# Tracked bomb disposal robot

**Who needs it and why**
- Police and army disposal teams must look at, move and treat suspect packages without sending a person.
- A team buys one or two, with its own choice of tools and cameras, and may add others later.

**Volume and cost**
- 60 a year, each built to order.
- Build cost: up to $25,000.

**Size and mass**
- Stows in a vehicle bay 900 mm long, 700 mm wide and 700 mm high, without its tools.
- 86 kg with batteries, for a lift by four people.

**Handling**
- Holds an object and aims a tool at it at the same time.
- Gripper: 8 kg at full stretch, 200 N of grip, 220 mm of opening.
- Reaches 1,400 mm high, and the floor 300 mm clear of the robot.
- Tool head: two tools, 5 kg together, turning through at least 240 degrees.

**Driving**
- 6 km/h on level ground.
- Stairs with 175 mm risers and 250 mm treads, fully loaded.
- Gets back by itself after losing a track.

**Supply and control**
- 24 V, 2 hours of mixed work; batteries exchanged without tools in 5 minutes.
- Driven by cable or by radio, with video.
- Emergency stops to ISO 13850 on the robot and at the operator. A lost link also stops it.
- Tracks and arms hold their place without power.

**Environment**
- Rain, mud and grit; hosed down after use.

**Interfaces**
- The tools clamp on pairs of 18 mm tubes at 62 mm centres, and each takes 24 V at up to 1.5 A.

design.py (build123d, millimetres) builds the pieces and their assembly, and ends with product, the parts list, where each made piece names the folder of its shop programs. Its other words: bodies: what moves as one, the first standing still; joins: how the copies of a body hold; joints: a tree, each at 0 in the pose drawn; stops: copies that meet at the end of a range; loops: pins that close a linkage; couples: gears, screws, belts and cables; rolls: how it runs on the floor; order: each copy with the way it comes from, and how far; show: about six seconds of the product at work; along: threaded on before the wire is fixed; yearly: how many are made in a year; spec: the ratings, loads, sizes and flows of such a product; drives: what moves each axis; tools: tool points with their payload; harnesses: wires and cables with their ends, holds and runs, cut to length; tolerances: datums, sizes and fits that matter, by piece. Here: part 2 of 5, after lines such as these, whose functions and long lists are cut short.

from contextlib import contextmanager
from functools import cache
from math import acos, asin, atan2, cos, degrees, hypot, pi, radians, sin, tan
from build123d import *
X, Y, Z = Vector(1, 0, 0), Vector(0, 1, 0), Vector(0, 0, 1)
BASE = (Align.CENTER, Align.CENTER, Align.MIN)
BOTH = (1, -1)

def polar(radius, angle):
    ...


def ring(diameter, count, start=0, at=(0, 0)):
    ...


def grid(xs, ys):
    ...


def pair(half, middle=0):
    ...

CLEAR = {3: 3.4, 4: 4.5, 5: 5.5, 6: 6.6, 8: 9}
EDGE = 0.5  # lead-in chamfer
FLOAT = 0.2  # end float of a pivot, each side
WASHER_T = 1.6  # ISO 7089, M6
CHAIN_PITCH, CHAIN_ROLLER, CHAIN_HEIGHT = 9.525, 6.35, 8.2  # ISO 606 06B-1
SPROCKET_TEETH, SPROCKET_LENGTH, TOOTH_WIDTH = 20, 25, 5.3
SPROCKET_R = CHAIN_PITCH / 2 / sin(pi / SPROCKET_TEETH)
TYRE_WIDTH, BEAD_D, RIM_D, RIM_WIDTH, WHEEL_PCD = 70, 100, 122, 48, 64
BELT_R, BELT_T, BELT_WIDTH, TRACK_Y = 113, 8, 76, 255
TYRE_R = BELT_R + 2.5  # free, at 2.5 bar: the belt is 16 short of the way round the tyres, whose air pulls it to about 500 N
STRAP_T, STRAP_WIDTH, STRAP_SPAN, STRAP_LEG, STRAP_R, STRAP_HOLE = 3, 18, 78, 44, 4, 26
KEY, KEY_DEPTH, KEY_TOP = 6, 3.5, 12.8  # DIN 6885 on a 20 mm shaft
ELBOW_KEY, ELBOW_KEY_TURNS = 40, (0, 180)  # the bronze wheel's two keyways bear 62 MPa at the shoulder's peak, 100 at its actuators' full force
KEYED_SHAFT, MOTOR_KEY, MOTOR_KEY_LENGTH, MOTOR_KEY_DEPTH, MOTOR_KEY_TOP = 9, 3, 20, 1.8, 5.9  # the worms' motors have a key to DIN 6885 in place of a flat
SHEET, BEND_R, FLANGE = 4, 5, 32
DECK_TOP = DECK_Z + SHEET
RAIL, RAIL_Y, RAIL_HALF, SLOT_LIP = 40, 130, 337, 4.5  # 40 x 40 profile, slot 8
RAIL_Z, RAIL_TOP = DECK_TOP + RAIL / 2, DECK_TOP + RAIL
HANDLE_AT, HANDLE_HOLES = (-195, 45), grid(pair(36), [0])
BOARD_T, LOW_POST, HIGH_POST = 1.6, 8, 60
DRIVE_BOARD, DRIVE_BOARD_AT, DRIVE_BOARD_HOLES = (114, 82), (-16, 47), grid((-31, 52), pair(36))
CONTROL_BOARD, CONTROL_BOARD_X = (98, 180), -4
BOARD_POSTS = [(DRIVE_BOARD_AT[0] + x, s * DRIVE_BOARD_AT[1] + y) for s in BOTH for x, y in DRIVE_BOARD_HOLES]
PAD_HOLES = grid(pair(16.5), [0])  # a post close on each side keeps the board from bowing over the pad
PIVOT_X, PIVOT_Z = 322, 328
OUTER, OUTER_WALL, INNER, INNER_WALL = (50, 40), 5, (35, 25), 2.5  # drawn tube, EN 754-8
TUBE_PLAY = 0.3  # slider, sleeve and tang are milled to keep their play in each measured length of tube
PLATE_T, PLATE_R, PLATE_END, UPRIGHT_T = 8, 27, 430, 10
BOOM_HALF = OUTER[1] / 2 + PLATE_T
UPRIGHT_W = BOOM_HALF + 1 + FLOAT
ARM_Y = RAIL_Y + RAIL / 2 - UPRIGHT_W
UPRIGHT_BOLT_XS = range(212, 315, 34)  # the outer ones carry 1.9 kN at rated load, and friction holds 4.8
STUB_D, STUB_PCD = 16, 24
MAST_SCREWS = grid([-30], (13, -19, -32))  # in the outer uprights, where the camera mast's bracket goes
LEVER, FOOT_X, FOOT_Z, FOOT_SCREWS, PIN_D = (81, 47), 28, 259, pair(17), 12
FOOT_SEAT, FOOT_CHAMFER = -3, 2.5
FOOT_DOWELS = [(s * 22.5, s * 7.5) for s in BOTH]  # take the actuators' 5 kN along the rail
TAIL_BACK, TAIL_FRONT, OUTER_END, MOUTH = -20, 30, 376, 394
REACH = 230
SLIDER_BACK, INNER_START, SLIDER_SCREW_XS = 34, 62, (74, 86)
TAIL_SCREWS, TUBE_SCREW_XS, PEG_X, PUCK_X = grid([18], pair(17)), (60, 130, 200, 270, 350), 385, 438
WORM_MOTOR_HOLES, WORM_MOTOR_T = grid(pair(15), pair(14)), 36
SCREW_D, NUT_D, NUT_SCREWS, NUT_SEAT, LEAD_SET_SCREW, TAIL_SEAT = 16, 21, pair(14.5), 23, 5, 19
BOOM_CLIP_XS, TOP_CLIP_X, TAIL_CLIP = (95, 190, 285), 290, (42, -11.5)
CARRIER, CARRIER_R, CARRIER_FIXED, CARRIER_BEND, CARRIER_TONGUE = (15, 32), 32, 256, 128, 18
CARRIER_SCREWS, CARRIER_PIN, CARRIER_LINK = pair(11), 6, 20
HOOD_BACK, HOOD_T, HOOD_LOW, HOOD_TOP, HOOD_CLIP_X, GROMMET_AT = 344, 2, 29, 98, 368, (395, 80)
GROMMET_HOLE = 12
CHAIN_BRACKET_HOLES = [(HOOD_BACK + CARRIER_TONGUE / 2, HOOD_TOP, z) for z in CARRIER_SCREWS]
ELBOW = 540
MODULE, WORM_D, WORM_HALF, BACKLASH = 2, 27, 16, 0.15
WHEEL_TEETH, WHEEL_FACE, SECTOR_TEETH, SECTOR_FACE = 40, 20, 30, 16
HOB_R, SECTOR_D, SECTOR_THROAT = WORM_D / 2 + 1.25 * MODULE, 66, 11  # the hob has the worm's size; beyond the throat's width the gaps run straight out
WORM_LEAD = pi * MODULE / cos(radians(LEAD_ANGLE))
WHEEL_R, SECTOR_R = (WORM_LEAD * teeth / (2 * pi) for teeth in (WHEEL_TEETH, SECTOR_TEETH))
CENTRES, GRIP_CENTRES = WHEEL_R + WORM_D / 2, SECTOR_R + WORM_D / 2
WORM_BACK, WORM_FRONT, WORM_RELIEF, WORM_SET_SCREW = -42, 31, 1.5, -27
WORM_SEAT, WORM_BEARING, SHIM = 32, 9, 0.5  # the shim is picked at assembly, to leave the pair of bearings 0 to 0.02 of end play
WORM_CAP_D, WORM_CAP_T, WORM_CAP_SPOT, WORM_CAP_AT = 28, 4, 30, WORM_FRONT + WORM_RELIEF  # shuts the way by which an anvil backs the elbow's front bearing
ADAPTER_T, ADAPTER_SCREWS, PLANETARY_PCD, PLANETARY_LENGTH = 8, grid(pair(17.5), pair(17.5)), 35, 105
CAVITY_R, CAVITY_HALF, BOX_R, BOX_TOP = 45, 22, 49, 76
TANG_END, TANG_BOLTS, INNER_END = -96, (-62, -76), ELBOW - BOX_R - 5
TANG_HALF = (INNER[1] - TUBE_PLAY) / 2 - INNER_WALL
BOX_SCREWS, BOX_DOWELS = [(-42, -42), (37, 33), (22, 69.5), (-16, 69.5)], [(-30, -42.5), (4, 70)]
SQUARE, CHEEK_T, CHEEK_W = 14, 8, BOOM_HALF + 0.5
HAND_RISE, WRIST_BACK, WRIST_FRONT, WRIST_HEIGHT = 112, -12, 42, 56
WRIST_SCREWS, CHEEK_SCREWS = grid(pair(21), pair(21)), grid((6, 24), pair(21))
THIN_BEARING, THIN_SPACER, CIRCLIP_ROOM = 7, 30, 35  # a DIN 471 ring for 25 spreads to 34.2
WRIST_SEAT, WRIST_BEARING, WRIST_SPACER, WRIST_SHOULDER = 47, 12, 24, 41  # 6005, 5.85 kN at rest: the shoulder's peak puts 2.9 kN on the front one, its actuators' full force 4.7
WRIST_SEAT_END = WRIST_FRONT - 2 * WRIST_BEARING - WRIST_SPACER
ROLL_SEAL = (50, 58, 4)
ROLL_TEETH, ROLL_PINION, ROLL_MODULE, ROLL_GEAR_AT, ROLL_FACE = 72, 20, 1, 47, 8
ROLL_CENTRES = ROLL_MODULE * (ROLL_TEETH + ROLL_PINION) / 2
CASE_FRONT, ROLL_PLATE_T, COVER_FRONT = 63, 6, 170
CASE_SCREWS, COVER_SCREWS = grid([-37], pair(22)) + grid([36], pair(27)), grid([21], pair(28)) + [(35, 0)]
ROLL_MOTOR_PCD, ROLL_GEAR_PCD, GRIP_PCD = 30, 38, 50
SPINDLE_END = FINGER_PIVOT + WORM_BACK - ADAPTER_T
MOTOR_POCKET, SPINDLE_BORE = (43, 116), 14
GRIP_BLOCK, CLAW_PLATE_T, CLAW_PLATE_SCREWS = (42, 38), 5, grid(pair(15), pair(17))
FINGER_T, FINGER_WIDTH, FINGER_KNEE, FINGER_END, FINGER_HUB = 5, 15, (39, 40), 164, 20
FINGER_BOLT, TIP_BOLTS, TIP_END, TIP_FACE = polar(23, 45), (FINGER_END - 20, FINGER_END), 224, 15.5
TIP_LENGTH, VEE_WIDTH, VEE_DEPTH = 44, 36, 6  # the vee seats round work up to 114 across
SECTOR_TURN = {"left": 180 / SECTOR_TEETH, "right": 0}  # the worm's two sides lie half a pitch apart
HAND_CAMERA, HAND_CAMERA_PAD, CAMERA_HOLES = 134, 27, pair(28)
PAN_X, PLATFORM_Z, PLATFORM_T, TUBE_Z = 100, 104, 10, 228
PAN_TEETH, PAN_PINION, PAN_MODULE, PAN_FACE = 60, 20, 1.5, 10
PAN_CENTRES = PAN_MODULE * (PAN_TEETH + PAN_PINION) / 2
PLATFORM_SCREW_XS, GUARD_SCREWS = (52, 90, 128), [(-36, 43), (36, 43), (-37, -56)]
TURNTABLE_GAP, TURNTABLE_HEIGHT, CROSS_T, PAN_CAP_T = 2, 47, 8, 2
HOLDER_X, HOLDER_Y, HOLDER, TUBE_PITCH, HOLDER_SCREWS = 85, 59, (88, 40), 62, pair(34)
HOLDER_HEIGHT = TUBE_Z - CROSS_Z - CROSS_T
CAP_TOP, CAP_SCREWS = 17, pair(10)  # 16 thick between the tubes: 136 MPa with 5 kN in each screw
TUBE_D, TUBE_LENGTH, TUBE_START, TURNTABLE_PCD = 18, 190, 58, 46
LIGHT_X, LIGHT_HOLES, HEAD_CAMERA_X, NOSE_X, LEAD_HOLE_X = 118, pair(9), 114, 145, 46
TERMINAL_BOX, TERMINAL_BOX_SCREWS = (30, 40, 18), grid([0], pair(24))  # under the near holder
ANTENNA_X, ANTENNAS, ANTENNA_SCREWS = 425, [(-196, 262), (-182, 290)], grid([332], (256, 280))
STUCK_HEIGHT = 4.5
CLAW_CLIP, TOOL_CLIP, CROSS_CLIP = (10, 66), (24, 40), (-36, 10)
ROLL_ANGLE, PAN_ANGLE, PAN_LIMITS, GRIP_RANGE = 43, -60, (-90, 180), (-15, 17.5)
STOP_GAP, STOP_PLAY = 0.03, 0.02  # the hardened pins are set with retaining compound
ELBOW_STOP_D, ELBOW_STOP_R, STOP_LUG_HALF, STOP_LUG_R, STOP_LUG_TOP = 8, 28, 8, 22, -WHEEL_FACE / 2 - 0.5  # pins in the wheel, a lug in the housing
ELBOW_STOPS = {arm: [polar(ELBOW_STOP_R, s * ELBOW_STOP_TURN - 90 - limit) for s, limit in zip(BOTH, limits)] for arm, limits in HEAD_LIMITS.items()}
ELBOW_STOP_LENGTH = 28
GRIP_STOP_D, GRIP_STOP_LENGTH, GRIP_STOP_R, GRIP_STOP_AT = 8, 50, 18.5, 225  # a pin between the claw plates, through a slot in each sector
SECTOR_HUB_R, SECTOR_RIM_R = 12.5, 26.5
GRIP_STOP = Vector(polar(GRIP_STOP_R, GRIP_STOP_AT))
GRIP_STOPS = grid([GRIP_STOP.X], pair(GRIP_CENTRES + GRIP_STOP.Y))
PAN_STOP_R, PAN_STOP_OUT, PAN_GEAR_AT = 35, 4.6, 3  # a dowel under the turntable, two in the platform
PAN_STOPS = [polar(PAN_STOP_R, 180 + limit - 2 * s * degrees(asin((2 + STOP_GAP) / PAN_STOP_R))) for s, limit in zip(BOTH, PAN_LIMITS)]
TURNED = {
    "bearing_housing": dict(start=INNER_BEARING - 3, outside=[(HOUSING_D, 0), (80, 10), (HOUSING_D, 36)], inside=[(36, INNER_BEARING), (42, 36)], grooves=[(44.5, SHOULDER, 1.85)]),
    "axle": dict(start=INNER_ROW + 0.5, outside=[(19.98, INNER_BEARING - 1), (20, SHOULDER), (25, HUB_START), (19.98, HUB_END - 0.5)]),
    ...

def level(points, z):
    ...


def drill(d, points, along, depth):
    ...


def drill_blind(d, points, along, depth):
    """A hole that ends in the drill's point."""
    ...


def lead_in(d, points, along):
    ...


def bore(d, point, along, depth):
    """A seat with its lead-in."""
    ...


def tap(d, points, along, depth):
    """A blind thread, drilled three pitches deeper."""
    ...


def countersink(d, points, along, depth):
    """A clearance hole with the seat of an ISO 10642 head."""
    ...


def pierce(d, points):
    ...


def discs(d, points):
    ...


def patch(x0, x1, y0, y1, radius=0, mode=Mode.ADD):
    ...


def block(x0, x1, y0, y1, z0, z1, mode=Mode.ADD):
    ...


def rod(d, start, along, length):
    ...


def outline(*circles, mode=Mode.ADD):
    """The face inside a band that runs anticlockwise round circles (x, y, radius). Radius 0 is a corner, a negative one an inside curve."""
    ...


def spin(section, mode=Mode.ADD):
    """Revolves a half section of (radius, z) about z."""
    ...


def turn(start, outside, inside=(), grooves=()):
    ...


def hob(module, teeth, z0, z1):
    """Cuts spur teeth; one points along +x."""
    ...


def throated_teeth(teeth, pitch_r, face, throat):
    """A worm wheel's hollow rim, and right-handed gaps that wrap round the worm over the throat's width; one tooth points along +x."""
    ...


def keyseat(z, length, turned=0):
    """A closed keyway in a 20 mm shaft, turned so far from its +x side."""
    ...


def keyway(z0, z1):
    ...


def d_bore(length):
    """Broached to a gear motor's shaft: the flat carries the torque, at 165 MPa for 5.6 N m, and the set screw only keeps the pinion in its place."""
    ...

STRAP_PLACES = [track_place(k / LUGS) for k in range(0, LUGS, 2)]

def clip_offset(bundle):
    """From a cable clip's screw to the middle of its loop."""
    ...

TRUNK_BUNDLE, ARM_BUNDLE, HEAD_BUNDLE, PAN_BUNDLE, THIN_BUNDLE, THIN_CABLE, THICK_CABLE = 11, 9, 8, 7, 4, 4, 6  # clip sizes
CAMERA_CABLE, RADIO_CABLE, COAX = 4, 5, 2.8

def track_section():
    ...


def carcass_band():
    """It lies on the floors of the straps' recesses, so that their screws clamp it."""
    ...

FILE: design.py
def drill_track():
    with Locations(*[place * Pos(0, BELT_T, z) * Rot(90, 0, 0) for place in STRAP_PLACES for z in pair(STRAP_HOLE)]):
        Cylinder(CLEAR[5] / 2, 2 * BELT_T, mode=Mode.SUBTRACT)


def make_track_carcass():
    with BuildPart() as carcass:
        add(carcass_band())
        drill_track()
    return carcass.part


def make_track():
    with BuildPart() as track:
        extrude(track_section(), BELT_WIDTH / 2, both=True)
        add(carcass_band(), mode=Mode.SUBTRACT)
        drill_track()
    return track.part


def make_guide_strap():
    with BuildPart() as strap:
        with BuildSketch(Plane.YZ):
            patch(-100, STRAP_T, *pair(STRAP_SPAN / 2 + STRAP_T), STRAP_R + STRAP_T)
            patch(-110, 0, *pair(STRAP_SPAN / 2), STRAP_R, Mode.SUBTRACT)
            patch(-110, -STRAP_LEG, *pair(STRAP_SPAN), mode=Mode.SUBTRACT)
        extrude(amount=STRAP_WIDTH / 2, both=True)
        drill(5, [(0, 0, z) for z in pair(STRAP_HOLE)], Y, STRAP_T)
    return strap.part


# ---------------------------------------------------------------- shoulders and booms


def make_upright():
    """Its origin is the shoulder's axis."""
    low, top, toe = DECK_TOP + 4 - PIVOT_Z, RAIL_TOP - 3 - PIVOT_Z, UPRIGHT_BOLT_XS[0] - 9 - PIVOT_X
    with BuildPart() as upright:
        with BuildSketch():
            outline((toe, low + 3, 3), (19, low + 3, 3), (0, 0, 22), (-43, 2, 20), (-75, top + 12, -12), (toe, top - 3, 3))
            pierce(STUB_D, [(0, 0)])
            pierce(3, ring(STUB_PCD, 3, 90))
            pierce(8.2, [(x - PIVOT_X, RAIL_Z - PIVOT_Z) for x in UPRIGHT_BOLT_XS])
            pierce(5, [(x - PIVOT_X, z - PIVOT_Z) for x, z in ANTENNA_SCREWS] + MAST_SCREWS)
        extrude(amount=UPRIGHT_T)
    return upright.part


def make_upright_spacer():
    with BuildPart() as spacer:
        with BuildSketch():
            patch(UPRIGHT_BOLT_XS[0] - PIVOT_X - 12, UPRIGHT_BOLT_XS[-1] - PIVOT_X + 12, *pair(17), 3)
            pierce(8.2, [(x - PIVOT_X, 0) for x in UPRIGHT_BOLT_XS])
        extrude(amount=2 * UPRIGHT_W - RAIL)
    return spacer.part


def make_pivot_stub():
    with BuildPart() as stub:
        turn(**TURNED["pivot_stub"])
        countersink(3, level(ring(STUB_PCD, 3), 3), -Z, 3)
    return stub.part


def make_actuator_foot():
    """Its origin is the middle of the pin; the rail lies toward +y."""
    low = RAIL_TOP - FOOT_Z
    with BuildPart() as foot:
        block(*pair(27), *pair(BOOM_HALF), low, FOOT_SEAT)
        block(*pair(10), *pair(BOOM_HALF), low, 13)
        chamfer(foot.edges().group_by(Axis.Z)[-1], FOOT_CHAMFER)
        bore(PIN_D, (0, BOOM_HALF, 0), -Y, 2 * BOOM_HALF)
        drill(CLEAR[8], [(x, RAIL_Y - ARM_Y, low) for x in FOOT_SCREWS], Z, 11)
        drill(4, [(x, RAIL_Y - ARM_Y + y, low) for x, y in FOOT_DOWELS], Z, 11)
    return foot.part


def make_actuator_pin():
    with BuildPart() as pin:
        turn(**TURNED["actuator_pin"])
    return pin.part


def make_pin_spacer():
    with BuildPart() as spacer:
        turn(**TURNED["pin_spacer"])
    return spacer.part


def make_left_side_plate():
    with BuildPart() as plate:
        with BuildSketch():
            outline((0, 0, PLATE_R), (PLATE_END, 0, PLATE_R), (135, PLATE_R + 30, -30), (*LEVER, 15))
            pierce(STUB_D + 2, [(0, 0)])
            pierce(PIN_D, [LEVER])
            pierce(6, [(PEG_X, 0)])
            pierce(CLEAR[3], [(PUCK_X, 0)])
        extrude(amount=PLATE_T)
        countersink(5, level(TAIL_SCREWS + grid(TUBE_SCREW_XS, [0]), PLATE_T), -Z, PLATE_T)
        lead_in(STUB_D + 2, [(0, 0, PLATE_T)], -Z)
        lead_in(PIN_D, [(*LEVER, PLATE_T)], -Z)
    return plate.part


def make_right_side_plate():
    return mirror(make_left_side_plate(), Plane.XY.offset(PLATE_T / 2))


def box_tube(size, wall, x0, x1):
    block(x0, x1, *pair(size[0] / 2), *pair(size[1] / 2))
    block(x0, x1, *pair(size[0] / 2 - wall), *pair(size[1] / 2 - wall), Mode.SUBTRACT)


def make_outer_tube():
    top, side = OUTER[0] / 2, OUTER[1] / 2
    with BuildPart() as tube:
        box_tube(OUTER, OUTER_WALL, TAIL_FRONT + 0.5, OUTER_END)
        for s in BOTH:
            drill(5, [(x, 0, s * side) for x in TUBE_SCREW_XS], -s * Z, OUTER_WALL)
        drill(4, [(x, -top, clip_offset(ARM_BUNDLE)) for x in BOOM_CLIP_XS], Y, OUTER_WALL)
        drill(4, [(TOP_CLIP_X, top, clip_offset(ARM_BUNDLE))], -Y, OUTER_WALL)
        drill(3, [(CARRIER_FIXED + CARRIER_TONGUE / 2, top, z) for z in CARRIER_SCREWS], -Y, OUTER_WALL)
    return tube.part


def make_inner_tube():
    with BuildPart() as tube:
        box_tube(INNER, INNER_WALL, INNER_START, INNER_END)
        for s in BOTH:
            countersink(3, [(x, s * INNER[0] / 2, 0) for x in SLIDER_SCREW_XS], -s * Y, INNER_WALL)
        drill(6.2, level(grid([ELBOW + x for x in TANG_BOLTS], [0]), -INNER[1] / 2), Z, INNER[1])
    return tube.part


def make_tail_block():
    with BuildPart() as tail:
        block(TAIL_BACK, TAIL_FRONT, *pair(OUTER[0] / 2), *pair(OUTER[1] / 2))
        bore(28, (TAIL_BACK, 0, 0), X, TAIL_SEAT)
        drill(20, [(TAIL_BACK, 0, 0)], X, TAIL_FRONT - TAIL_BACK)
        drill(5, [(LEAD_SET_SCREW, 0, 0)], Y, OUTER[0] / 2)  # for the key of the set screw
        tap(4, [(TAIL_BACK, y, z) for y, z in WORM_MOTOR_HOLES], X, 11)
        for s in BOTH:
            tap(5, level(TAIL_SCREWS, s * OUTER[1] / 2), -s * Z, 14)
    return tail.part


def make_slider():
    with BuildPart() as slider:
        with BuildSketch(Plane.YZ.offset(SLIDER_BACK)):
            RectangleRounded(*(size - 2 * OUTER_WALL - 2 * FLOAT for size in OUTER), 2)
            pierce(16, grid([0], pair(21)))  # grooves clear the side plates' screws
        extrude(amount=INNER_START - SLIDER_BACK)
        with BuildSketch(Plane.YZ.offset(INNER_START)):
            RectangleRounded(*(size - 2 * INNER_WALL - TUBE_PLAY for size in INNER), 2)
        extrude(amount=34)
        bore(NUT_D + 0.2, (SLIDER_BACK, 0, 0), X, NUT_SEAT)
        drill(SCREW_D + 0.5, [(SLIDER_BACK, 0, 0)], X, 70)
        tap(4, [(SLIDER_BACK, y, 0) for y in NUT_SCREWS], X, 14)
        drill(3, [(x, -INNER[0] / 2, 0) for x in SLIDER_SCREW_XS], Y, INNER[0])
    return slider.part


SLEEVE_ENDS = (INNER_START + REACH - OUTER_END, MOUTH - OUTER_END)
SLEEVE_OUTSIDE, SLEEVE_INSIDE = [(size - TUBE_PLAY) / 2 - OUTER_WALL for size in OUTER], [size / 2 + FLOAT for size in INNER]


def make_guide_sleeve():  # one of two halves; its origin is the end of the outer tube
    back, front = SLEEVE_ENDS
    with BuildPart() as sleeve:
        block(back, 0, *pair(SLEEVE_OUTSIDE[0]), 0, SLEEVE_OUTSIDE[1])
        block(0, front, *pair(SLEEVE_OUTSIDE[0]), 0, (OUTER[1] - TUBE_PLAY) / 2)
        block(back, front, *pair(SLEEVE_INSIDE[0]), 0, SLEEVE_INSIDE[1], Mode.SUBTRACT)
        drill(6.3, [(x - OUTER_END, 0, 0) for x in (TUBE_SCREW_XS[-1], PEG_X)], Z, OUTER[1])
    return sleeve.part


def make_wear_puck():
    with BuildPart() as puck:
        turn(**TURNED["wear_puck"])
        drill(3, [(0, 0, 0)], Z, 8)
    return puck.part


# ---------------------------------------------------------------- elbows


def elbow_outline():
    outline((3 - BOX_R, 3 - BOX_R, 3), (0, 0, BOX_R), (24, BOX_TOP - 14, 14), (WORM_BACK, BOX_TOP, 0), (WORM_BACK - 10.5, 32, -10.5), (-BOX_R, 21, 0))


def make_elbow_housing():
    tang, root = (INNER[0] - TUBE_PLAY) / 2 - INNER_WALL, 4.5
    with BuildPart() as housing:
        with BuildSketch(Plane.XY.offset(-BOOM_HALF)):
            elbow_outline()
        extrude(amount=BOOM_HALF + CAVITY_HALF)
        with BuildSketch():  # the tang that goes into the inner tube
            patch(TANG_END, 4 - BOX_R, *pair(tang), 3)
            patch(-BOX_R - root, -BOX_R, *pair(tang + root))
            pierce(2 * root, grid([-BOX_R - root], pair(tang + root)))
            pierce(6.2, grid(TANG_BOLTS, [0]))
        extrude(amount=TANG_HALF, both=True)
        drill(2 * CAVITY_R, [(0, 0, CAVITY_HALF)], -Z, CAVITY_HALF - STOP_LUG_TOP)
        with BuildSketch(Plane.XY.offset(-CAVITY_HALF)) as floor:  # leaves the stop lug
            Circle(CAVITY_R)
            patch(*pair(STOP_LUG_HALF), -STOP_LUG_R, -BOX_R, mode=Mode.SUBTRACT)
            fillet(floor.vertices().group_by(Axis.Y)[0], 6.5)
        extrude(amount=CAVITY_HALF + STOP_LUG_TOP, mode=Mode.SUBTRACT)
        bore(23, (0, 0, -CAVITY_HALF), -Z, BOOM_HALF)
        bore(WORM_SEAT, (WORM_BACK, CENTRES, 0), X, WORM_FRONT - WORM_BACK)
        drill(WORM_SEAT - 7, [(WORM_FRONT, CENTRES, 0)], X, WORM_RELIEF)
        bore(WORM_CAP_D, mouth := (WORM_CAP_AT + WORM_CAP_T, CENTRES, 0), -X, WORM_CAP_T)
        drill(WORM_CAP_SPOT, [mouth], X, BOX_R)
        drill(5, [(WORM_SET_SCREW, CENTRES, CAVITY_HALF)], -Z, CAVITY_HALF)  # for the key of the set screws
        tap(4, [(WORM_BACK, CENTRES + y, z) for y, z in ADAPTER_SCREWS], X, 9.2)
        tap(4, level(BOX_SCREWS, CAVITY_HALF), -Z, 7.5)
        drill_blind(4, level(BOX_DOWELS, CAVITY_HALF), -Z, 8)
    return housing.part


def make_elbow_lid():
    thickness = BOOM_HALF - CAVITY_HALF
    with BuildPart() as lid:
        with BuildSketch():
            elbow_outline()
            pierce(23, [(0, 0)])
            pierce(4, BOX_DOWELS)
        extrude(amount=thickness)
        countersink(4, level(BOX_SCREWS, thickness), -Z, thickness)
        lead_in(23, [(0, 0, 0)], Z)
    return lid.part


def make_elbow_motor_plate():
    with BuildPart() as plate:
        with BuildSketch():
            Rectangle(2 * CAVITY_HALF, 43)
            pierce(24, [(0, 0)])
            pierce(CLEAR[4], ADAPTER_SCREWS)
        extrude(amount=ADAPTER_T)
        countersink(3, level(ring(PLANETARY_PCD, 4), ADAPTER_T), -Z, ADAPTER_T)
        for s in BOTH:
            tap(3, [(s * CAVITY_HALF, y, ADAPTER_T / 2) for y in pair(8)], -s * X, 5.5)
    return plate.part


def worm_groove():
    """Radius and half width of the thread's groove at its root and just over its tip."""
    return [(r, WORM_LEAD / 4 + (r - WORM_D / 2) * tan(radians(20))) for r in (WORM_D / 2 - 1.25 * MODULE, WORM_D / 2 + MODULE + 0.3)]


def make_worm():
    (root, narrow), (tip, wide) = worm_groove()
    with BuildPart() as one_turn:
        with BuildLine() as helix:
            Helix(WORM_LEAD, WORM_LEAD, WORM_D / 2)
        with BuildSketch(Plane.XZ):
            Polygon((root, -narrow), (tip, -wide), (tip, wide), (root, narrow), align=None)
        sweep(path=helix.line, is_frenet=True)
    with BuildPart() as worm:
        turn(**TURNED["worm"])
        fillet(worm.edges().filter_by(GeomType.CIRCLE).filter_by(lambda edge: abs(abs(edge.arc_center.Z) - WORM_HALF) < 0.01).group_by(SortBy.RADIUS)[0], 0.6)
        for k in range(-3, 3):
            add(Pos(0, 0, k * WORM_LEAD) * one_turn.part, mode=Mode.SUBTRACT)
        drill_blind(KEYED_SHAFT, [(0, 0, TURNED["worm"]["start"])], Z, 19)
        for way in (X, Y):
            drill(5, [(0, 0, WORM_SET_SCREW)], way, 10)
        block(0, MOTOR_KEY_TOP, *pair(MOTOR_KEY / 2), WORM_BACK, WORM_SET_SCREW, Mode.SUBTRACT)  # the keyway runs out in the hole of the set screw over the key
    return worm.part


def make_worm_wheel():
    with BuildPart() as wheel:
        turn(-20.4, [(34, -WHEEL_FACE / 2), (87, WHEEL_FACE / 2), (34, 20.4)], [(20, 20.4)])
        throated_teeth(WHEEL_TEETH, WHEEL_R, WHEEL_FACE, WHEEL_FACE - 2)
        block(*pair(KEY_TOP), *pair(KEY / 2), *pair(CAVITY_HALF), Mode.SUBTRACT)
        drill(ELBOW_STOP_D, level(ELBOW_STOPS["claw"] + [(x, -y) for x, y in ELBOW_STOPS["tool"]], -WHEEL_FACE / 2), Z, WHEEL_FACE)  # the tool arm takes it turned over
    return wheel.part


def make_elbow_shaft():
    end = -TURNED["elbow_shaft"]["start"]
    with BuildPart() as shaft:
        turn(**TURNED["elbow_shaft"])
        with BuildSketch(Plane.XY.offset(CHEEK_W), Plane.XY.offset(-CHEEK_W - CHEEK_T)):
            Circle(12)
            Rectangle(SQUARE - 0.04, SQUARE - 0.04, mode=Mode.SUBTRACT)
        extrude(amount=CHEEK_T, mode=Mode.SUBTRACT)
        for turned in ELBOW_KEY_TURNS:
            keyseat(0, ELBOW_KEY, turned)
        for s in BOTH:
            tap(8, [(0, 0, s * end)], -s * Z, 16)
    return shaft.part


HOOD_SCREWS = grid([ELBOW + WORM_BACK - ADAPTER_T / 2], pair(8, CENTRES))
HOOD_FRONT, HOOD_NOTCH = ELBOW + WORM_BACK - 0.5, ELBOW - 122


def make_hood():
    with BuildPart() as hood:
        with BuildSketch(Plane.YZ.offset(HOOD_BACK)):
            patch(0, HOOD_TOP + HOOD_T, *pair(CAVITY_HALF + HOOD_T), 2 * HOOD_T)
            patch(-5, HOOD_TOP, *pair(CAVITY_HALF), HOOD_T, Mode.SUBTRACT)
            patch(-5, HOOD_LOW, *pair(BOOM_HALF), mode=Mode.SUBTRACT)
        extrude(amount=HOOD_FRONT - HOOD_BACK)
        with BuildSketch():  # the folded hand, or the screw of the pan post, lies here
            Polygon((HOOD_NOTCH, HOOD_TOP - 4), (HOOD_FRONT, BOX_TOP + 8), (HOOD_FRONT, HOOD_TOP + 4), (HOOD_NOTCH, HOOD_TOP + 4), align=None)
        extrude(amount=BOOM_HALF, both=True, mode=Mode.SUBTRACT)
        drill(CLEAR[3], level(HOOD_SCREWS, -BOOM_HALF), Z, 2 * BOOM_HALF)
        drill(GROMMET_HOLE, level([GROMMET_AT], -BOOM_HALF), Z, 2 * BOOM_HALF)
        drill(CLEAR[3], CHAIN_BRACKET_HOLES, Y, HOOD_T)
        drill(CLEAR[4], [(HOOD_CLIP_X, HOOD_TOP, -clip_offset(ARM_BUNDLE))], Y, HOOD_T)
    return hood.part


# ---------------------------------------------------------------- wrist and claw: z runs along the hand, y is up


def make_claw_cheek():
    top = HAND_RISE + WRIST_HEIGHT / 2
    with BuildPart() as cheek:
        with BuildSketch():
            outline((0, 0, 24), (WRIST_FRONT - 10.5, 70, 10), (WRIST_FRONT - 4.5, top - 4, 4), (WRIST_BACK + 6, top - 6, 6))
            Rectangle(SQUARE, SQUARE, mode=Mode.SUBTRACT)
            pierce(CLEAR[5], [(x, HAND_RISE + y) for x, y in CHEEK_SCREWS])
            pierce(4, [CLAW_CLIP])
        extrude(amount=CHEEK_T)
    return cheek.part


def make_wrist_housing():
    with BuildPart() as housing:
        with BuildSketch(Plane.XY.offset(WRIST_BACK)):
            RectangleRounded(2 * CHEEK_W, WRIST_HEIGHT, 2)
            pierce(WRIST_SHOULDER, [(0, 0)])
        extrude(amount=WRIST_FRONT - WRIST_BACK)
        bore(WRIST_SEAT, (0, 0, WRIST_FRONT), -Z, WRIST_FRONT - WRIST_SEAT_END)
        tap(4, level(WRIST_SCREWS, WRIST_FRONT), -Z, 9.5)
        tap(4, level(WRIST_SCREWS, WRIST_BACK), Z, 9.5)
        for s in BOTH:
            tap(5, [(s * CHEEK_W, y, z) for z, y in CHEEK_SCREWS], -s * X, 10)
    return housing.part


def make_wrist_cap():
    with BuildPart() as cap:
        with BuildSketch():
            RectangleRounded(2 * CHEEK_W - 1, WRIST_HEIGHT, 4)
            pierce(14.4, [(0, 0)])
            pierce(CLEAR[4], WRIST_SCREWS)
            pierce(3, ring(22, 3, 90))
        extrude(amount=SHEET)
    return cap.part


def make_thin_spacer():
    with BuildPart() as spacer:
        turn(**TURNED["thin_spacer"])
    return spacer.part


def make_wrist_spacer():
    with BuildPart() as spacer:
        turn(**TURNED["wrist_spacer"])
    return spacer.part


def make_spindle_sleeve():
    with BuildPart() as sleeve:
        turn(**TURNED["spindle_sleeve"])
    return sleeve.part


def gear_case_outline():
    outline((0, 0, 42), (-ROLL_CENTRES, 0, 21))
    outline((36, -27, 6), (36, 27, 6), (0, 0, 42))

def make_gear_case():
    depth = CASE_FRONT - WRIST_FRONT
    with BuildPart() as case:
        with BuildSketch():
            gear_case_outline()
            pierce(WRIST_SHOULDER, [(0, 0)])
        extrude(amount=depth)
        with BuildSketch(Plane.XY.offset(SHEET)):
            Circle(38.5)
            discs(28, [(-ROLL_CENTRES, 0)])
        extrude(amount=depth, mode=Mode.SUBTRACT)
        countersink(4, level(WRIST_SCREWS, SHEET), -Z, SHEET)
        countersink(3, level(CASE_SCREWS, 0), Z, depth)
    return case.part


def make_roll_plate():
    with BuildPart() as plate:
        with BuildSketch():
            gear_case_outline()
            pierce(51.5, [(0, 0)])
            pierce(20.2, [(-ROLL_CENTRES, 0)])
            pierce(3, CASE_SCREWS + COVER_SCREWS)
        extrude(amount=ROLL_PLATE_T)
        countersink(3, level(ring(ROLL_MOTOR_PCD, 4, 45, (-ROLL_CENTRES, 0)), 0), Z, ROLL_PLATE_T)
    return plate.part


ROLL_COVER_BACK = CASE_FRONT + ROLL_PLATE_T
ROLL_LEADS = ROLL_COVER_BACK + 45
ROLL_OUTLET = Plane((-ROLL_CENTRES, 23, ROLL_LEADS), z_dir=Y)


def make_roll_cover():
    with BuildPart() as cover:
        with BuildSketch(Plane.XY.offset(ROLL_COVER_BACK)):
            outline((0, 0, 29), (-ROLL_CENTRES, 0, 21))
        extrude(amount=COVER_FRONT - ROLL_COVER_BACK)
        fillet(cover.edges().group_by(Axis.Z)[-1], 2)
        with BuildSketch(Plane((-ROLL_CENTRES - 22, 0, (ROLL_COVER_BACK + COVER_FRONT) / 2), x_dir=Z, z_dir=X)):  # the raised panel over the motor
            SlotOverall(92, 28)
        extrude(amount=10)
        fillet(cover.faces().sort_by(Axis.X)[0].edges(), 0.9)
        rod(20, ROLL_OUTLET.origin, -Y, 6)
        block(*pair(14, -ROLL_CENTRES), -14, -HAND_CAMERA_PAD, *pair(33, HAND_CAMERA))
        with BuildSketch(Plane.XY.offset(ROLL_COVER_BACK)):
            for x, y in COVER_SCREWS:
                outline((0, 0, 12), (x, y, 5))
        extrude(amount=3)
        with BuildSketch(Plane.XY.offset(ROLL_COVER_BACK)):
            outline((0, 0, 26.5), (-ROLL_CENTRES, 0, 18.5))
        extrude(amount=COVER_FRONT - ROLL_COVER_BACK - 2.5, mode=Mode.SUBTRACT)
        rod(ROLL_SEAL[1] + 5, (0, 0, COVER_FRONT), -Z, ROLL_SEAL[2] + 2.5)
        drill(51.5, [(0, 0, COVER_FRONT)], -Z, ROLL_SEAL[2] + 2.5)
        bore(ROLL_SEAL[1], (0, 0, COVER_FRONT), -Z, ROLL_SEAL[2])
        drill(14, [(-ROLL_CENTRES, 0, ROLL_LEADS)], Y, 30)
        drill(CLEAR[3], level(COVER_SCREWS, ROLL_COVER_BACK), Z, 3)
        drill(4, [(-ROLL_CENTRES, -HAND_CAMERA_PAD, HAND_CAMERA + z) for z in CAMERA_HOLES], Y, 6)
    return cover.part


def make_spindle():
    with BuildPart() as spindle:
        turn(**TURNED["spindle"])
        drill(MOTOR_POCKET[0], [(0, 0, SPINDLE_END)], -Z, MOTOR_POCKET[1])
        drill(SPINDLE_BORE, [(0, 0, SPINDLE_END)], -Z, 200)
        tap(4, level(ring(ROLL_GEAR_PCD, 4), ROLL_GEAR_AT + ROLL_FACE), Z, 9.2)
        tap(4, level(ring(GRIP_PCD, 4), SPINDLE_END), -Z, 8)
    return spindle.part


def make_roll_gear():
    with BuildPart() as gear:
        turn(**TURNED["roll_gear"])
        hob(ROLL_MODULE, ROLL_TEETH, 0, ROLL_FACE)
        countersink(4, level(ring(ROLL_GEAR_PCD, 4), 0), Z, ROLL_FACE)
    return gear.part


def make_roll_pinion():
    with BuildPart() as pinion:
        turn(**TURNED["roll_pinion"])
        hob(ROLL_MODULE, ROLL_PINION, 0, ROLL_FACE)
        d_bore(TURNED["roll_pinion"]["outside"][-1][1])
        drill(4, [(0, 0, ROLL_FACE + 3.5)], X, 10)
    return pinion.part


def make_grip_motor_plate():
    with BuildPart() as plate:
        with BuildSketch():
            Circle(29)
            pierce(24, [(0, 0)])
            pierce(CLEAR[4], ring(GRIP_PCD, 4))
        extrude(amount=ADAPTER_T)
        countersink(3, level(ring(PLANETARY_PCD, 4, 45), ADAPTER_T), -Z, ADAPTER_T)
    return plate.part


GRIP_FLANGE = 5.5


def make_grip_block():
    """Its origin is the middle of the worm."""
    with BuildPart() as body:
        rod(58, (0, 0, WORM_BACK), Z, GRIP_FLANGE)
        with BuildSketch(Plane.XY.offset(WORM_BACK)):
            RectangleRounded(*GRIP_BLOCK, 1)
        extrude(amount=WORM_FRONT + 5 - WORM_BACK)
        bore(WORM_SEAT, (0, 0, WORM_BACK), Z, WORM_FRONT - WORM_BACK)
        drill(WORM_SEAT - 7, [(0, 0, WORM_FRONT)], Z, WORM_RELIEF)
        with BuildSketch(Plane.YZ):  # the sectors reach the worm through this window
            RectangleRounded(SECTOR_FACE + 6, 50, 4.5)
        extrude(amount=GRIP_BLOCK[0] / 2, both=True, mode=Mode.SUBTRACT)
        drill(CLEAR[4], level(ring(GRIP_PCD, 4), WORM_BACK), Z, GRIP_FLANGE)
        drill(4, [(x, -GRIP_BLOCK[1] / 2, z) for z, x in CLAW_PLATE_SCREWS], Y, GRIP_BLOCK[1])
    return body.part


def make_claw_plate():
    half = [(30, 16, 6), (24, 30, 8), (0, GRIP_CENTRES, 12), (*GRIP_STOPS[0], GRIP_STOP_D), (-18, 17, 6)]
    with BuildPart() as plate:
        with BuildSketch():
            outline(*half, *[(x, -y, r) for x, y, r in half[::-1]])
            pierce(10, grid([0], pair(GRIP_CENTRES)))
            pierce(GRIP_STOP_D, GRIP_STOPS)
            pierce(CLEAR[4], CLAW_PLATE_SCREWS)
        extrude(amount=CLAW_PLATE_T)
    return plate.part


def make_grip_guard():  # it keeps the grease in and the grit out: its lips run close round the sector's plain rim
    low, lips = GRIP_BLOCK[0] / 2 - GRIP_CENTRES, -5
    with BuildPart() as guard:
        with BuildSketch():
            outline((-33, low, 0), (33, low, 0), (28, lips - 4, 4), (-28, lips - 4, 4))
            pierce(2 * GRIP_STOP_R + 1, [(0, 0)])
            pierce(GRIP_STOP_D + 0.6, [GRIP_STOP])
        extrude(amount=GRIP_BLOCK[1] / 2 - 0.1, both=True)
        with BuildSketch():
            Circle(SECTOR_D / 2 + 0.6)
            patch(*pair(40), -12, 40, mode=Mode.SUBTRACT)
            Circle(SECTOR_RIM_R + 0.4)
        extrude(amount=SECTOR_FACE / 2 + 0.4, both=True, mode=Mode.SUBTRACT)
    return guard.part


def sector_outline(side):
    """What is kept of the wheel: teeth toward -y, a plain rim on each side of them and a tail along the finger."""
    half, corner = 36 + SECTOR_TURN[side], 4.5
    with BuildSketch(mode=Mode.PRIVATE) as kept:
        outline(
            (*polar(SECTOR_RIM_R - 3, 170), 3), (0, 0, SECTOR_RIM_R - 0.01), (*polar(SECTOR_RIM_R + corner, 262 - half), -corner), (*polar(50, 270 - half), 0),
            (*polar(50, 270 + half), 0), (*polar(SECTOR_RIM_R + corner, 278 + half), -corner), (0, 0, SECTOR_RIM_R - 0.01), (*FINGER_BOLT, 7.5), (0, 0, SECTOR_HUB_R + 4),
        )
    return kept.sketch.rotate(Axis.Z, SECTOR_TURN[side])


def stop_slot(side):
    """One end meets the pin with the claw wide open; the other is left free, so that the tips can meet."""
    start = GRIP_STOP_AT + SECTOR_TURN[side] - GRIP_RANGE[1] + degrees((FLOAT - STOP_GAP) / GRIP_STOP_R)
    with BuildSketch(mode=Mode.PRIVATE) as slot:
        SlotArc(Edge.make_circle(GRIP_STOP_R, start_angle=start, end_angle=start + GRIP_RANGE[1] - GRIP_RANGE[0] + 1), GRIP_STOP_D + 2 * FLOAT)
    return slot.sketch


def sector(side):
    turn(**TURNED["sector"])
    throated_teeth(SECTOR_TEETH, SECTOR_R, SECTOR_FACE, SECTOR_THROAT)
    extrude(sector_outline(side), GRIP_BLOCK[1], both=True, mode=Mode.INTERSECT)
    extrude(stop_slot(side), SECTOR_FACE, both=True, mode=Mode.SUBTRACT)
    drill(6.1, [Vector(*FINGER_BOLT, -SECTOR_FACE / 2).rotate(Axis.Z, SECTOR_TURN[side])], Z, SECTOR_FACE)


def make_left_sector():
    with BuildPart() as part:
        sector("left")
    return part.part


def make_right_sector():
    with BuildPart() as part:
        sector("right")
    return part.part


FINGER_SPACERS = [FINGER_KNEE, (95, FINGER_KNEE[1])]


def make_finger_plate():
    (x, y), r = FINGER_KNEE, FINGER_WIDTH / 2
    with BuildPart() as plate:
        with BuildSketch():
            outline((0, 0, 14), (x + 12, y - r - 16, -15), (FINGER_END, y, r), (x + 1, y - 2, r + 3))
            pierce(FINGER_HUB, [(0, 0)])
            pierce(6.1, [FINGER_BOLT])
            pierce(CLEAR[5], FINGER_SPACERS + grid(TIP_BOLTS, [y]))
        extrude(amount=FINGER_T)
    return plate.part


def make_finger_spacer():
    with BuildPart() as spacer:
        turn(**TURNED["finger_spacer"])
    return spacer.part


def make_finger_pin():
    with BuildPart() as pin:
        turn(**TURNED["finger_pin"])
    return pin.part


def make_finger_tip():
    y, face = FINGER_KNEE[1], Pos(TIP_END, TIP_FACE) * Rot(0, 0, -GRIP_RANGE[0])  # the faces meet flat when shut
    heel = (face * Pos(-TIP_LENGTH, 2)).position
    with BuildPart() as tip:
        with BuildSketch():
            outline((TIP_BOLTS[0], y, 9), (heel.X, heel.Y, 2), (TIP_END, TIP_FACE, 0), (TIP_END - 4, TIP_FACE + 5, 3), (TIP_BOLTS[1] + 6, y - 3, 12))
            pierce(CLEAR[5], grid(TIP_BOLTS, [y]))
            with Locations(face * Pos(-TIP_LENGTH / 2 - 2, 0)):
                Polygon((-VEE_WIDTH / 2, 0), (0, -VEE_DEPTH), (VEE_WIDTH / 2, 0), (0, VEE_DEPTH), align=None, mode=Mode.SUBTRACT)
                pierce(7, [(0, VEE_DEPTH - 3), *grid(pair(VEE_WIDTH / 4), [VEE_DEPTH / 2 - 2.7])])  # grip flutes
        extrude(amount=SECTOR_FACE)
    return tip.part


# ---------------------------------------------------------------- tool head


def make_tool_cheek():
    with BuildPart() as cheek:
        with BuildSketch():
            outline((0, 0, 24), (78, 42, -20), (PAN_X + 34, 68, 6), (PAN_X + 40, PLATFORM_Z, 0), (28, PLATFORM_Z - 10, 10))
            Rectangle(SQUARE, SQUARE, mode=Mode.SUBTRACT)
            pierce(4, [TOOL_CLIP])
        extrude(amount=CHEEK_T)
        tap(4, [(x, PLATFORM_Z, CHEEK_T / 2) for x in PLATFORM_SCREW_XS], -Y, 12)
    return cheek.part


def make_platform():
    """Its origin is the pan axis."""
    with BuildPart() as platform:
        with BuildSketch():
            outline((-34, -76, 10), (16, -76, 10), (0, 0, 53), (36, 43, 7), (0, 1, 53), (-36, 43, 7), (-50, 32, 7), (-50, -34, 7))
            pierce(16, [(0, 0)])
            pierce(28.3, [(0, -PAN_CENTRES)])
            pierce(4, [(x, y - PAN_CENTRES) for x, y in WORM_MOTOR_HOLES])
            pierce(3, GUARD_SCREWS)
        extrude(amount=PLATFORM_T)
        drill_blind(4, level(PAN_STOPS, PLATFORM_T), -Z, 8)
        countersink(4, level(grid([x - PAN_X for x in PLATFORM_SCREW_XS], pair(CHEEK_W + CHEEK_T / 2)), PLATFORM_T), -Z, PLATFORM_T)
    return platform.part


def make_pan_post():
    with BuildPart() as post:
        turn(**TURNED["pan_post"])
        tap(8, [(0, 0, TURNED["pan_post"]["start"])], Z, 16)
    return post.part


def make_post_sleeve():
    with BuildPart() as sleeve:
        turn(**TURNED["post_sleeve"])
    return sleeve.part


def make_turntable():
    with BuildPart() as table:
        turn(**TURNED["turntable"])
        hob(PAN_MODULE, PAN_TEETH, PAN_GEAR_AT, PAN_FACE)
        drill(4, [(-PAN_STOP_R, 0, 0)], Z, PAN_FACE)
        tap(4, level(ring(TURNTABLE_PCD, 4, 45), TURNTABLE_HEIGHT), -Z, 12)
    return table.part


def make_pan_pinion():
    with BuildPart() as pinion:
        turn(**TURNED["pan_pinion"])
        hob(PAN_MODULE, PAN_PINION, 0, PAN_FACE)
        d_bore(TURNED["pan_pinion"]["outside"][-1][1])
        drill(4, [(0, 0, PAN_FACE + 4)], X, 12)
    return pinion.part


def make_pan_guard():
    with BuildPart() as guard:
        with BuildSketch():
            outline((0, 0, 51), (0, -PAN_CENTRES, 22))
        extrude(amount=24)
        fillet(guard.edges().group_by(Axis.Z)[-1], 3)
        with BuildSketch():
            for x, y in GUARD_SCREWS:
                outline((0, 0, 20), (x, y, 5))
        extrude(amount=3)
        with BuildSketch():
            outline((0, 0, 48.5), (0, -PAN_CENTRES, 19.5))
        extrude(amount=21.5, mode=Mode.SUBTRACT)
        drill(57, [(0, 0, 0)], Z, 24)
        drill(CLEAR[3], level(GUARD_SCREWS, 0), Z, 3)
    return guard.part


def make_cross_plate():
    wing, front = HOLDER_Y + HOLDER[0] / 2 - 4, HOLDER_X + HOLDER[1] / 2
    half = [(-34, 14, 12), (0, 0, 32), (50, 44, -15), (HOLDER_X - HOLDER[1] / 2 + 4, wing, 4), (front - 4, wing, 4), (front + 10, 20, -10)]
    with BuildPart() as plate:
        with BuildSketch():
            outline(*[(x, -y, r) for x, y, r in half], (NOSE_X, 0, 10), *half[::-1])
            pierce(CIRCLIP_ROOM, [(0, 0)])
            pierce(CLEAR[4], ring(TURNTABLE_PCD, 4, 45))
            pierce(CLEAR[6], [(HOLDER_X, s * HOLDER_Y + y) for s in BOTH for y in HOLDER_SCREWS])
            pierce(3, grid([HEAD_CAMERA_X + x for x in CAMERA_HOLES], [0]))
            pierce(3, [(HOLDER_X + x, y - HOLDER_Y) for x, y in TERMINAL_BOX_SCREWS])
            pierce(16, [(LEAD_HOLE_X, 0)])
            pierce(4, [CROSS_CLIP])
        extrude(amount=CROSS_T)
        countersink(3, [(LIGHT_X + x, 0, 0) for x in LIGHT_HOLES], Z, CROSS_T)
    return plate.part


def make_pan_cap():  # bedded in sealant over the pan bearings
    with BuildPart() as cap:
        with BuildSketch():
            Circle(TURNTABLE_PCD / 2 + 4.5)
            pierce(CLEAR[4], ring(TURNTABLE_PCD, 4, 45))
        extrude(amount=PAN_CAP_T)
    return cap.part


def make_holder():
    """Its origin lies between the two tubes, which run along z."""
    with BuildPart() as holder:
        with BuildSketch():
            patch(*pair(HOLDER[0] / 2), -HOLDER_HEIGHT, -1)
            patch(*pair(26), 7 - HOLDER_HEIGHT, -22, 7, Mode.SUBTRACT)
            pierce(TUBE_D, grid(pair(TUBE_PITCH / 2), [0]))
        extrude(amount=HOLDER[1] / 2, both=True)
        tap(6, [(x, -HOLDER_HEIGHT, 0) for x in HOLDER_SCREWS], Y, 14)
        tap(6, [(0, -1, z) for z in CAP_SCREWS], -Y, 14)
    return holder.part


def make_holder_cap():
    with BuildPart() as cap:
        with BuildSketch():
            outline((-HOLDER[0] / 2, 1, 0), (HOLDER[0] / 2, 1, 0), (TUBE_PITCH / 2, 2, 12), (10, CAP_TOP - 8, 8), (-10, CAP_TOP - 8, 8), (-TUBE_PITCH / 2, 2, 12))
            pierce(TUBE_D, grid(pair(TUBE_PITCH / 2), [0]))
        extrude(amount=HOLDER[1] / 2, both=True)
        drill(CLEAR[6], [(0, 0, z) for z in CAP_SCREWS], Y, CAP_TOP)
    return cap.part


def make_holder_tube():
    with BuildPart() as tube:
        Cylinder(TUBE_D / 2, TUBE_LENGTH, align=BASE)
        drill(TUBE_D - 4, [(0, 0, 0)], Z, TUBE_LENGTH)
    return tube.part


# ---------------------------------------------------------------- boards


def make_drive_board():
    with BuildPart() as board:
        with BuildSketch():
            Rectangle(*DRIVE_BOARD)
            pierce(3.2, DRIVE_BOARD_HOLES + PAD_HOLES)
        extrude(amount=BOARD_T)
    return board.part


def make_control_board():
    with BuildPart() as board:
        with BuildSketch():
            Rectangle(*CONTROL_BOARD)
            pierce(3.2, [(x - CONTROL_BOARD_X, y) for x, y in BOARD_POSTS])
        extrude(amount=BOARD_T)
    return board.part


# ---------------------------------------------------------------- standard parts

HEADS = {  # thread: head diameter, head height, key
    "ISO4762": {3: (5.5, 3, 2.5), 4: (7, 4, 3), 5: (8.5, 5, 4), 6: (10, 6, 5), 8: (13, 8, 6)},
    "ISO7380": {3: (5.7, 1.65, 2), 4: (7.6, 2.2, 2.5), 5: (9.5, 2.75, 3), 6: (10.5, 3.3, 4), 8: (14, 4.4, 5)},
    "ISO10642": {3: (6.72, 0, 2), 4: (8.96, 0, 2.5), 5: (11.2, 0, 3)},
    "ISO4026": {4: (4, 0, 2), 5: (5, 0, 2.5), 6: (6, 0, 3)},
    "ISO4017": {8: (13, 5.3, 0)},
}
NUTS = {3: (5.5, 2.4, 3.9), 4: (7, 3.2, 5), 5: (8, 4.7, 6.2), 6: (10, 5.2, 7), 8: (13, 6.8, 9.2)}  # across flats, hexagon, height
BEARINGS = {6004: (20, 27, 42, 12), 6001: (12, 17.1, 28, 8), 7002: (15, 20.5, WORM_SEAT, WORM_BEARING), 6805: (25, 28.8, 37, 7), 6005: (25, 32, WRIST_SEAT, WRIST_BEARING)}  # bore, between the rings, outside, width
CIRCLIPS = {10: (9.6, 1, 1.8, 3.3), 12: (11.5, 1, 1.8, 3.3), 25: (23.9, 1.2, 3, 4.4)}  # DIN 471: groove, thickness, width, lug


def hexagon(flats, z0, z1, mode=Mode.ADD):
    extrude(Face(Wire.make_polygon(level(ring(flats / cos(pi / 6), 6), z0))), z1 - z0, Z, mode=mode)


@cache
def make_screw(standard, d, length):
    head, height, key = HEADS[standard][d]
    shank = [(0, -length), (0.38 * d, -length), (d / 2, 0.12 * d - length)]
    with BuildPart() as screw:
        if standard == "ISO10642":
            spin(shank + [(d / 2, -0.62 * d), (head / 2, 0), (0, 0)])
        elif standard == "ISO4762":
            spin(shank + [(d / 2, 0), (head / 2, 0), (head / 2, 0.9 * height), (0.45 * head, height), (0, height)])
        else:
            spin(shank + [(d / 2, 0), (0, 0)])
        if standard == "ISO7380":
            with BuildSketch(Plane.XZ):
                with BuildLine():
                    Polyline((0.22 * head, height), (0, height), (0, 0), (head / 2, 0), (head / 2, 0.15 * height))
                    ThreePointArc((head / 2, 0.15 * height), (0.38 * head, 0.64 * height), (0.22 * head, height))
                make_face()
            revolve(axis=Axis.Z)
        if key:
            hexagon(key, height - 0.4 * d, height, Mode.SUBTRACT)
        else:
            hexagon(head, 0, height)
    return screw.part


def make_nut(d):
    flats, body, height = NUTS[d]
    with BuildPart() as nut:
        hexagon(flats, 0, body)
        spin([(0, body), (0.47 * flats, body), (0.4 * flats, height), (0, height)])
        drill(d, [(0, 0, 0)], Z, height)
    return nut.part


def make_ring(bore, outside, height):
    with BuildPart() as part:
        Cylinder(outside / 2, height, align=BASE)
        drill(bore, [(0, 0, 0)], Z, height)
    return part.part


def make_inner_ring(number):
    bore, middle, outside, width = BEARINGS[number]
    return make_ring(bore, middle, width)


def make_outer_ring(number):
    bore, middle, outside, width = BEARINGS[number]
    return make_ring(middle + 0.1, outside, width)


def make_circlip(shaft):
    groove, thickness, width, lug = CIRCLIPS[shaft]
    eyes = [polar((groove + lug) / 2 - 0.1, s * degrees((lug + 2) / (groove + lug)) - 90) for s in BOTH]
    with BuildPart() as clip:
        with BuildSketch():
            Circle(groove / 2 + width)
            discs(lug + 0.2, eyes)
            pierce(groove, [(0, 0)])
            pierce(1.5, eyes)
            patch(*pair(1.2), 0, -groove, mode=Mode.SUBTRACT)
        extrude(amount=thickness)
    return clip.part


def make_bore_circlip():  # DIN 472, 42 x 1.75
    with BuildPart() as clip:
        with BuildSketch():
            Circle(44.5 / 2)
            pierce(37, [(0, 0)])
            patch(*pair(5), 0, -30, mode=Mode.SUBTRACT)
        extrude(amount=1.75)
    return clip.part


def make_key(length, size=KEY):
    with BuildPart() as key:
        with BuildSketch():
            SlotOverall(length, size)
        extrude(amount=size)
    return key.part


def make_bush(bore, outside, flange, flange_t, length):
    with BuildPart() as bush:
        spin([(bore / 2, -length), (outside / 2 - 0.3, -length), (outside / 2, 0.8 - length), (outside / 2, 0), (flange / 2, 0), (flange / 2, flange_t), (bore / 2, flange_t)])
    return bush.part


def make_shoulder_bush():
    return make_bush(STUB_D, STUB_D + 2, 24, 1, PLATE_T)


def make_elbow_bush():
    return make_bush(20, 23, 30, 1.5, BOOM_HALF - CAVITY_HALF)


def make_end_washer():
    return make_ring(8.4, 26, 3)


def make_washer():
    return make_ring(6.4, 12, WASHER_T)


def make_shim():  # DIN 988
    return make_ring(22, WORM_SEAT - 0.1, SHIM)


def make_track_screw():
    """A button screw M5x10 with a captive washer, whose underside is the origin."""
    with BuildPart() as screw:
        add(Pos(0, 0, 2) * make_screw("ISO7380", 5, 10))
        Cylinder(7.5, 2, align=BASE)
    return screw.part


def make_pin(d, length):
    with BuildPart() as dowel:
        spin([(0, 0), (d / 2 - 0.4, 0), (d / 2, 0.4), (d / 2, length - 0.4), (d / 2 - 0.4, length), (0, length)])
    return dowel.part


def make_dowel():
    return make_pin(4, 12)


def make_elbow_stop_pin():
    return make_pin(ELBOW_STOP_D - STOP_PLAY, ELBOW_STOP_LENGTH)


def make_grip_stop_pin():
    return make_pin(GRIP_STOP_D - STOP_PLAY, GRIP_STOP_LENGTH)


def make_slot_nut(d):
    with BuildPart() as nut:
        with BuildSketch(Plane.YZ):
            Polygon((-4.4, -6.4), (4.4, -6.4), (6.75, -4), (6.75, 0), (3.9, 0), (3.9, 1.2), (-3.9, 1.2), (-3.9, 0), (-6.75, 0), (-6.75, -4), align=None)
        extrude(amount=11, both=True)
        drill(d, [(0, 0, 2)], -Z, 10)
    return nut.part


def make_low_post():
    with BuildPart() as post:
        hexagon(5.5, 0, LOW_POST)
        drill(3, [(0, 0, 0)], Z, 5)
        rod(3, (0, 0, LOW_POST), Z, 6)
    return post.part


def make_high_post():
    with BuildPart() as post:
        hexagon(5.5, 0, HIGH_POST)
        drill(3, [(0, 0, 0)], Z, 9)
        drill(3, [(0, 0, HIGH_POST)], -Z, 9)
    return post.part


def make_gland(thread, bore):
    with BuildPart() as gland:
        spin([(bore / 2, -8), (thread / 2, -8), (thread / 2, 5.5), (thread / 2 + 2, 5.5), (thread / 2 + 2, thread + 3), (thread / 2 - 1, thread + 8), (bore / 2, thread + 8)])
        hexagon(thread + 3, 0, 3.5)
        hexagon(thread + 4.2, 7, thread)
        drill(bore, [(0, 0, -8)], Z, 40)
    return gland.part


def make_antenna_gland():
    return make_gland(12, COAX)


def make_small_gland():
    return make_gland(12, CAMERA_CABLE)


def make_grommet():
    r = GROMMET_HOLE / 2
    with BuildPart() as grommet:
        spin([(HEAD_BUNDLE / 2, -2), (r, -2), (r + 0.9, 0), (r, 0), (r, HOOD_T), (r + 2, HOOD_T), (r + 2, HOOD_T + 2), (HEAD_BUNDLE / 2, HOOD_T + 2)])
    return grommet.part


def make_lead_bush():  # seals the roll motor's plug in its cover
    with BuildPart() as bush:
        spin([(5.5, -3), (7, -3), (7, 0), (9, 0), (9, 1), (5.5, 1.5)])
    return bush.part


def make_cable_clip(bundle):
    """A P-clip: its screw at the origin, its loop along x at -y."""
    middle = (-clip_offset(bundle), bundle / 2 + 1.5)
    with BuildPart() as clip:
        with BuildSketch(Plane.YZ):
            discs(bundle + 3, [middle])
            patch(middle[0], 5, 0, 2)
            pierce(bundle, [middle])
        extrude(amount=5, both=True)
        drill(CLEAR[4], [(0, 0, 0)], Z, 2)
    return clip.part


def make_adhesive_clip(bundle):
    with BuildPart() as clip:
        with BuildSketch(Plane.YZ):
            discs(bundle + 2.5, [(0, STUCK_HEIGHT)])
            pierce(bundle, [(0, STUCK_HEIGHT)])
        extrude(amount=4, both=True)
        block(*pair(8), *pair(8), 0, 1.3)
    return clip.part


def make_small_clip():
    return make_adhesive_clip(THIN_CABLE)


def make_large_clip():
    return make_adhesive_clip(THICK_CABLE)


def make_towing_eye():  # DIN 580 M8
    with BuildPart() as eye:
        spin([(0, -13), (4, -13), (4, 0), (10, 0), (10, 3), (6, 6), (0, 6)])
        with Locations((0, 0, 18)):
            Torus(14, 4, rotation=(90, 0, 0))
    return eye.part


def make_thumb_screw():
    with BuildPart() as screw:
        spin([(0, -20), (1.6, -20), (2, -19.6), (2, 0), (7.5, 0), (8, 0.5), (8, 3), (7.5, 3.5), (0, 3.5)])
    return screw.part


def make_clamp_knob():
    with BuildPart() as knob:
        turn(-30, [(6, 0), (11, 6), (18, 24)])
        drill(3, level(ring(20, 10), 6), Z, 18)
    return knob.part


def make_bumper():
    with BuildPart() as bumper:
        spin([(3.3, 0), (14, 0), (13, 8), (11, 10), (6, 10), (6, 3), (3.3, 3)])
    return bumper.part


def make_handle():
    """A strap handle that lies flat until it is pulled."""
    with BuildPart() as handle:
        with BuildSketch(Plane.XZ):
            Polygon((-45, 0), (-28, 0), (-20, 4), (20, 4), (28, 0), (45, 0), (45, 2), (29, 2), (21, 7), (-21, 7), (-29, 2), (-45, 2), align=None)
        extrude(amount=11, both=True)
        drill(CLEAR[3], level(HANDLE_HOLES, 0), Z, 3)
    return handle.part


# ---------------------------------------------------------------- bought units


def make_tyre():
    half, bead = TYRE_WIDTH / 2, RIM_WIDTH / 2
    with BuildPart() as tyre:
        with BuildSketch(Plane.XZ):
            outline((BEAD_D / 2, -bead, 0), (RIM_D / 2, -bead, 0), (82, 22 - half, 22), (TYRE_R - 12, 14 - half, 12), (TYRE_R - 12, half - 14, 12), (82, half - 22, 22), (RIM_D / 2, bead, 0), (BEAD_D / 2, bead, 0))
            discs(2.4, [(82 + x, s * (half - 22 + y)) for s in BOTH for x, y in (polar(21.6, 60), polar(21.6, 130))])  # ribs round the sidewalls
        revolve(axis=Axis.Z)
        with BuildSketch(Plane.XY.offset(14), Plane.XY.offset(-14 - half)):  # tread blocks on the shoulders
            with PolarLocations(TYRE_R, 36, 5):
                Rectangle(18, 4)
        extrude(amount=half, mode=Mode.SUBTRACT)
    return tyre.part


def make_rim():
    """Two pressed halves, back to back."""
    half = [(18, 2), (42, 2), (BEAD_D / 2 - 2, 8), (BEAD_D / 2 - 2, RIM_WIDTH / 2), (BEAD_D / 2, RIM_WIDTH / 2 + 2), (RIM_D / 2, RIM_WIDTH / 2 + 2), (RIM_D / 2, RIM_WIDTH / 2), (BEAD_D / 2, RIM_WIDTH / 2)]
    with BuildPart() as rim:
        spin(half + [(r, -z) for r, z in half[::-1]])
        rod(7, (*polar(44, 45), 3), Z, 20)  # valve
        drill(CLEAR[8], level(ring(WHEEL_PCD, 4), -2), Z, 4)
    return rim.part


def make_guide_cap():
    with BuildPart() as cap:
        with BuildSketch():
            outline((-STRAP_WIDTH / 2 + 1.5, 1.5 - STRAP_LEG, 3.5), (STRAP_WIDTH / 2 - 1.5, 1.5 - STRAP_LEG, 3.5), (STRAP_WIDTH / 2 + 2, -6, 0), (-STRAP_WIDTH / 2 - 2, -6, 0))
        extrude(amount=STRAP_T, both=True)
        block(*pair(STRAP_WIDTH / 2), -STRAP_LEG, 0, *pair(STRAP_T / 2), Mode.SUBTRACT)
        for s in BOTH:  # a flute down each face
            block(*pair(3), 6 - STRAP_LEG, 0, s * (STRAP_T - 0.5), s * STRAP_T, Mode.SUBTRACT)
    return cap.part


def make_shaft_seal():
    with BuildPart() as seal:
        spin([(14, 0), (20.5, 0), (21, 0.7), (21, 6.3), (20.5, 7), (19, 7), (18.6, 2), (15, 2), (14.6, 6.5), (12.5, 5)])
    return seal.part


def make_roll_seal():
    lip, case, width = ROLL_SEAL[0] / 2, ROLL_SEAL[1] / 2, ROLL_SEAL[2]
    with BuildPart() as seal:
        spin([(lip + 0.8, 0), (case - 0.4, 0), (case, 0.5), (case, width), (case - 1.2, width), (case - 1.4, 1.2), (lip + 1.6, 1.2), (lip + 1, width - 0.3), (lip, width - 1)])
    return seal.part


def make_worm_cap():
    rim = WORM_CAP_D / 2
    with BuildPart() as cap:
        spin([(rim - 2, 0), (rim - EDGE, 0), (rim, 2 * EDGE), (rim, WORM_CAP_T), (0, WORM_CAP_T), (0, WORM_CAP_T - 1.5), (rim - 2, WORM_CAP_T - 1.5)])
    return cap.part


def make_sprocket():
    with BuildPart() as sprocket:
        with BuildSketch():
            Circle(SPROCKET_R + 1.8)
            with PolarLocations(SPROCKET_R + 1, SPROCKET_TEETH):
                SlotCenterToCenter(2, CHAIN_ROLLER + 0.1, mode=Mode.SUBTRACT)
        extrude(amount=TOOTH_WIDTH)
        Cylinder(20, SPROCKET_LENGTH, align=BASE)
        drill(20, [(0, 0, 0)], Z, SPROCKET_LENGTH)
        keyway(0, SPROCKET_LENGTH)
    return sprocket.part
